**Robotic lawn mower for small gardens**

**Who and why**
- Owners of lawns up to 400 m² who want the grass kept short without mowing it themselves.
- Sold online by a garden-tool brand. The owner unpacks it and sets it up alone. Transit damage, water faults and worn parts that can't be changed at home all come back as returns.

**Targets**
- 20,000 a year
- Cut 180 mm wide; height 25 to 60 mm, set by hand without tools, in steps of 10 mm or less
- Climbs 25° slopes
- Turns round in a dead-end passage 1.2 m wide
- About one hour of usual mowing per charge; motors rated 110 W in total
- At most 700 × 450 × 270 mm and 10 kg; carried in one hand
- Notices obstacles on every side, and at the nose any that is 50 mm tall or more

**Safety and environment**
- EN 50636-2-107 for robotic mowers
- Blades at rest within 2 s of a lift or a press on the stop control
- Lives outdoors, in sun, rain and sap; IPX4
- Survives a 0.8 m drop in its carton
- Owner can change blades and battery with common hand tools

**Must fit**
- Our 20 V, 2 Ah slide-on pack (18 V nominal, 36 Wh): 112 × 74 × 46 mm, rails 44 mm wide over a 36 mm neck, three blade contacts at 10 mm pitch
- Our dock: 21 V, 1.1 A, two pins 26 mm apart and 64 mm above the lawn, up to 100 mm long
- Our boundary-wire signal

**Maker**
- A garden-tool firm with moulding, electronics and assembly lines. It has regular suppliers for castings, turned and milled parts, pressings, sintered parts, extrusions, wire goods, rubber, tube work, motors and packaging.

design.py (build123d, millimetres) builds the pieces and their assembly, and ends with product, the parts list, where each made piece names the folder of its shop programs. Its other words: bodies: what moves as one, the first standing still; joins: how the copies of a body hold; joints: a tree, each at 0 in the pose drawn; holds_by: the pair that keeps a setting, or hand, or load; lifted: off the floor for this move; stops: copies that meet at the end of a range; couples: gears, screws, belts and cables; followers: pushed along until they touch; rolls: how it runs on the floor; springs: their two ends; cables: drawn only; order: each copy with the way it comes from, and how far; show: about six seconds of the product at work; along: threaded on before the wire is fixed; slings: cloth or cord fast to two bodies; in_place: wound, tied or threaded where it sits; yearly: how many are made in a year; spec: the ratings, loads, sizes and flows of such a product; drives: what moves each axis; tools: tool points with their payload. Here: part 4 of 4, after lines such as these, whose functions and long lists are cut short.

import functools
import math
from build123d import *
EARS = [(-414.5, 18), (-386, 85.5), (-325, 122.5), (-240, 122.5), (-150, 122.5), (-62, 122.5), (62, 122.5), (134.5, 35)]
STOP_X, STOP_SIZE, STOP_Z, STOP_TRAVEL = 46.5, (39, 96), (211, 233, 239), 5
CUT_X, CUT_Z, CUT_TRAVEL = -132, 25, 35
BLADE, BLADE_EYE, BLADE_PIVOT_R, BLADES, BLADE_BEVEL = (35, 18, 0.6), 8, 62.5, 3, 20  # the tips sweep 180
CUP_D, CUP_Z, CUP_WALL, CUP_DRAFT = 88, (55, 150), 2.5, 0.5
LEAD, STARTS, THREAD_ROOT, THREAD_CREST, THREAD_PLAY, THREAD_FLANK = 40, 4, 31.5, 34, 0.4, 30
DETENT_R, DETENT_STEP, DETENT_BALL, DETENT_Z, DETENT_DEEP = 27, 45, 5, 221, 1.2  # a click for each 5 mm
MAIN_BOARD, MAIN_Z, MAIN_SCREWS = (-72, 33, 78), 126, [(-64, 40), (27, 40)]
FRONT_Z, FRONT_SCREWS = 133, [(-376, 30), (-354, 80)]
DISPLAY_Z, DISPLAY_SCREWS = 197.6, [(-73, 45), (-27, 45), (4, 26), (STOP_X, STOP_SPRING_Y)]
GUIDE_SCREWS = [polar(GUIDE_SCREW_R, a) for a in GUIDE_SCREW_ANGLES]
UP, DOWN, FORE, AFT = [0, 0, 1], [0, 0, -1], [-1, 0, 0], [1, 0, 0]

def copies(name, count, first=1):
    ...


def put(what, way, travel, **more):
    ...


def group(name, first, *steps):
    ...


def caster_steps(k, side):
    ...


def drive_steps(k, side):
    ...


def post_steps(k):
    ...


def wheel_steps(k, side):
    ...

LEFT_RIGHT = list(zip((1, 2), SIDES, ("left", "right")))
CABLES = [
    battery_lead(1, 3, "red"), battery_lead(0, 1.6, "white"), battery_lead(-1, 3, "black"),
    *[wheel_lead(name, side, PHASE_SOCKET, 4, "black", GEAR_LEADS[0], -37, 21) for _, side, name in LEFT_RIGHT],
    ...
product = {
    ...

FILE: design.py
    "drives": [
        # No drive has a holding brake: shorted windings stop it.
        *[{"joint": f"{name} wheel", "by": [f"Gearmotor-{k}", f"Gearmotor shaft-{k}"], "rated": 4.5, "peak": 7, "speed": 210, "brake": False} for k, _, name in LEFT_RIGHT],
        {"joint": "blade disc", "by": ["Blade motor-1", "Blade motor shaft-1"], "rated": 0.18, "peak": 0.33, "speed": 18600, "brake": False},
    ],
    "tools": [{"on": "Cutting disc-1", "at": [CUT_X, 0, CUT_Z], "payload_kg": 0}],
    "cables": CABLES,
    "order": [
        {"put": ["Tub-1"]}, put(copies("Door insert", 4), DOWN, 35),
        *[step for k, side, _ in LEFT_RIGHT for step in caster_steps(k, side) + drive_steps(k, side)],
        group("cutter", "Motor cup-1", put("Spindle seal-1", DOWN, 10), put(copies("Blade motor seal", 4), UP, 100),
              put(["Blade motor-1", "Blade motor shaft-1"], UP, 130), put(copies("Blade motor screw", 4), DOWN, 40),
              put("Disc hub-1", DOWN, 30), put("Hub set screw-1", AFT, 25), put("Spindle washer-1", DOWN, 10), put("Spindle screw-1", DOWN, 15),
              put("Cup guide-1", DOWN, 115), put("Bellows-1", DOWN, 100), {"put": ["Bellows tie-1"], "in_place": "tied"},
              put("Height nut-1", UP, 15), put(copies("Nut screw", 3), UP, 25), put("Height screw-1", UP, 18, lead=LEAD, at=[CUT_X, 0, CUP_Z[1]]), put("Knob seal-1", UP, 22)),
        put("@cutter", UP, 135), put(copies("Guide screw", len(GUIDE_SCREWS)), UP, 40),
        put(copies("Contact seal", 2), DOWN, 35), put(copies("Contact stud", 2), DOWN, 50), put(copies("Charging contact", 2), DOWN, 35), put(copies("Contact nut", 2), DOWN, 35),
        *[put(copies(name, 2), UP, 55) for name in ("Stud washer", "Stud nut", "Ring lug", "Lug nut")],
        # the holder is moulded round its terminals, each wheel round its hub, and each tyre onto its wheel, before assembly
        group("bay", copies("Battery terminal", 3), put("Battery holder-1", UP, 130), put("Ejector spring-1", DOWN, 130)), put("@bay", UP, 80), put(copies("Holder screw", 2), UP, 70),
        put(copies("Flag receptacle", 3), UP, 15),
        put(["Main board-1", "Front board-1"], UP, 30), put(copies("Board screw", 2 * len(MAIN_SCREWS + FRONT_SCREWS)), UP, 25), put("Gasket-1", UP, 10),
        group("cover", "Cover-1", put(["Display glass-1", "Vent seal-1", "Catch magnet-1", *copies("Electrode seal", 2)], UP, 15), put(["Vent-1", *copies("Rain electrode", 2)], UP, 15),
              put(copies("Electrode nut", 2), DOWN, 75),
              put("Keypad-1", DOWN, 90), put("Display board-1", DOWN, 75), put(copies("Display screw", 2 * len(DISPLAY_SCREWS)), DOWN, 80)),
        put("@cover", UP, 95), put(copies("Cover screw", 2 * len(EARS)), UP, 25),
        *[step for k in range(1, 5) for step in post_steps(k)], put(copies("Post screw", 8), UP, 45),
        put(["Detent spring-1", *copies("Stop spring", 2)], UP, 25), put("Detent ball-1", UP, 10), put("Height knob-1", UP, 25), put("Knob screw-1", UP, 20),
        group("button", "Stop button-1", put(copies("Stop magnet", 2), DOWN, 15)), put("@button", UP, 45), put("Plinth-1", UP, 40), put(copies("Plinth screw", 4), UP, 35),
        group("lid", "Lid-1", put("Catch magnet-2", DOWN, 15)), put("@lid", UP, 25), *[put(f"Hinge pin-{k}", [0, side, 0], 40) for k, side, _ in LEFT_RIGHT],
        put("Left skirt-1", [0, -1, 0], 40), put("Right skirt-1", [0, 1, 0], 40), put(copies("Skirt screw", 6), DOWN, 75),
        put("Blade guard-1", DOWN, 45), put(copies("Guard screw", 4), DOWN, 45),
        group("disc", "Cutting disc-1", put(copies("Blade insert", BLADES), UP, 12), put(copies("Blade", BLADES), DOWN, 10), put(copies("Blade screw", BLADES), DOWN, 15)),
        put("@disc", DOWN, 20), put(copies("Disc screw", 3), DOWN, 15),
        put("Handle-1", DOWN, 45), put(copies("Handle screw", 4), DOWN, 45),
        put("Battery-1", DOWN, 150), group("door", "Battery door-1", put("Door seal-1", UP, 10)), put("@door", DOWN, 35), put(copies("Door screw", 4), DOWN, 45),
        *[step for k, side, _ in LEFT_RIGHT for step in wheel_steps(k, side)],
        group("shell", "Shell-1", put([*copies("Post socket", 4), *copies("Bump magnet", 2)], DOWN, 150), put(["Shoulder trim-1", "Top panel-1"], UP, 40), put(copies("Trim screw", 12), DOWN, 150)),
        put("@shell", UP, 200),
    ],
    "show": [
        {"move": {"lid": 90}, "seconds": 0.8}, {"move": {"height knob": 5 * DETENT_STEP}, "seconds": 1}, {"move": {"lid": 0}, "seconds": 0.7},
        {"move": {"roll": 500, "blade disc": 2880}, "seconds": 2.5, "steady": True},
        {"move": {"left swivel": 70, "right swivel": 70, "blade disc": 3600}, "seconds": 0.7, "steady": True},
        {"move": {"stop button": STOP_TRAVEL}, "seconds": 0.3}, {"move": {"stop button": 0}, "seconds": 0.3},
    ],
    "spec": {"grams": 8500, "volts": 18, "watts": 110, "ip": 4, "run_hours": 1,
             "work": [{"drive": "height knob", "by": "hand", "out": "cutting height", "travel": CUT_TRAVEL, "newtons": 15}],
             "loads": [{"on": "Handle-1", "newtons": 85, "way": AFT}]},  # the mower hangs from its handle
}
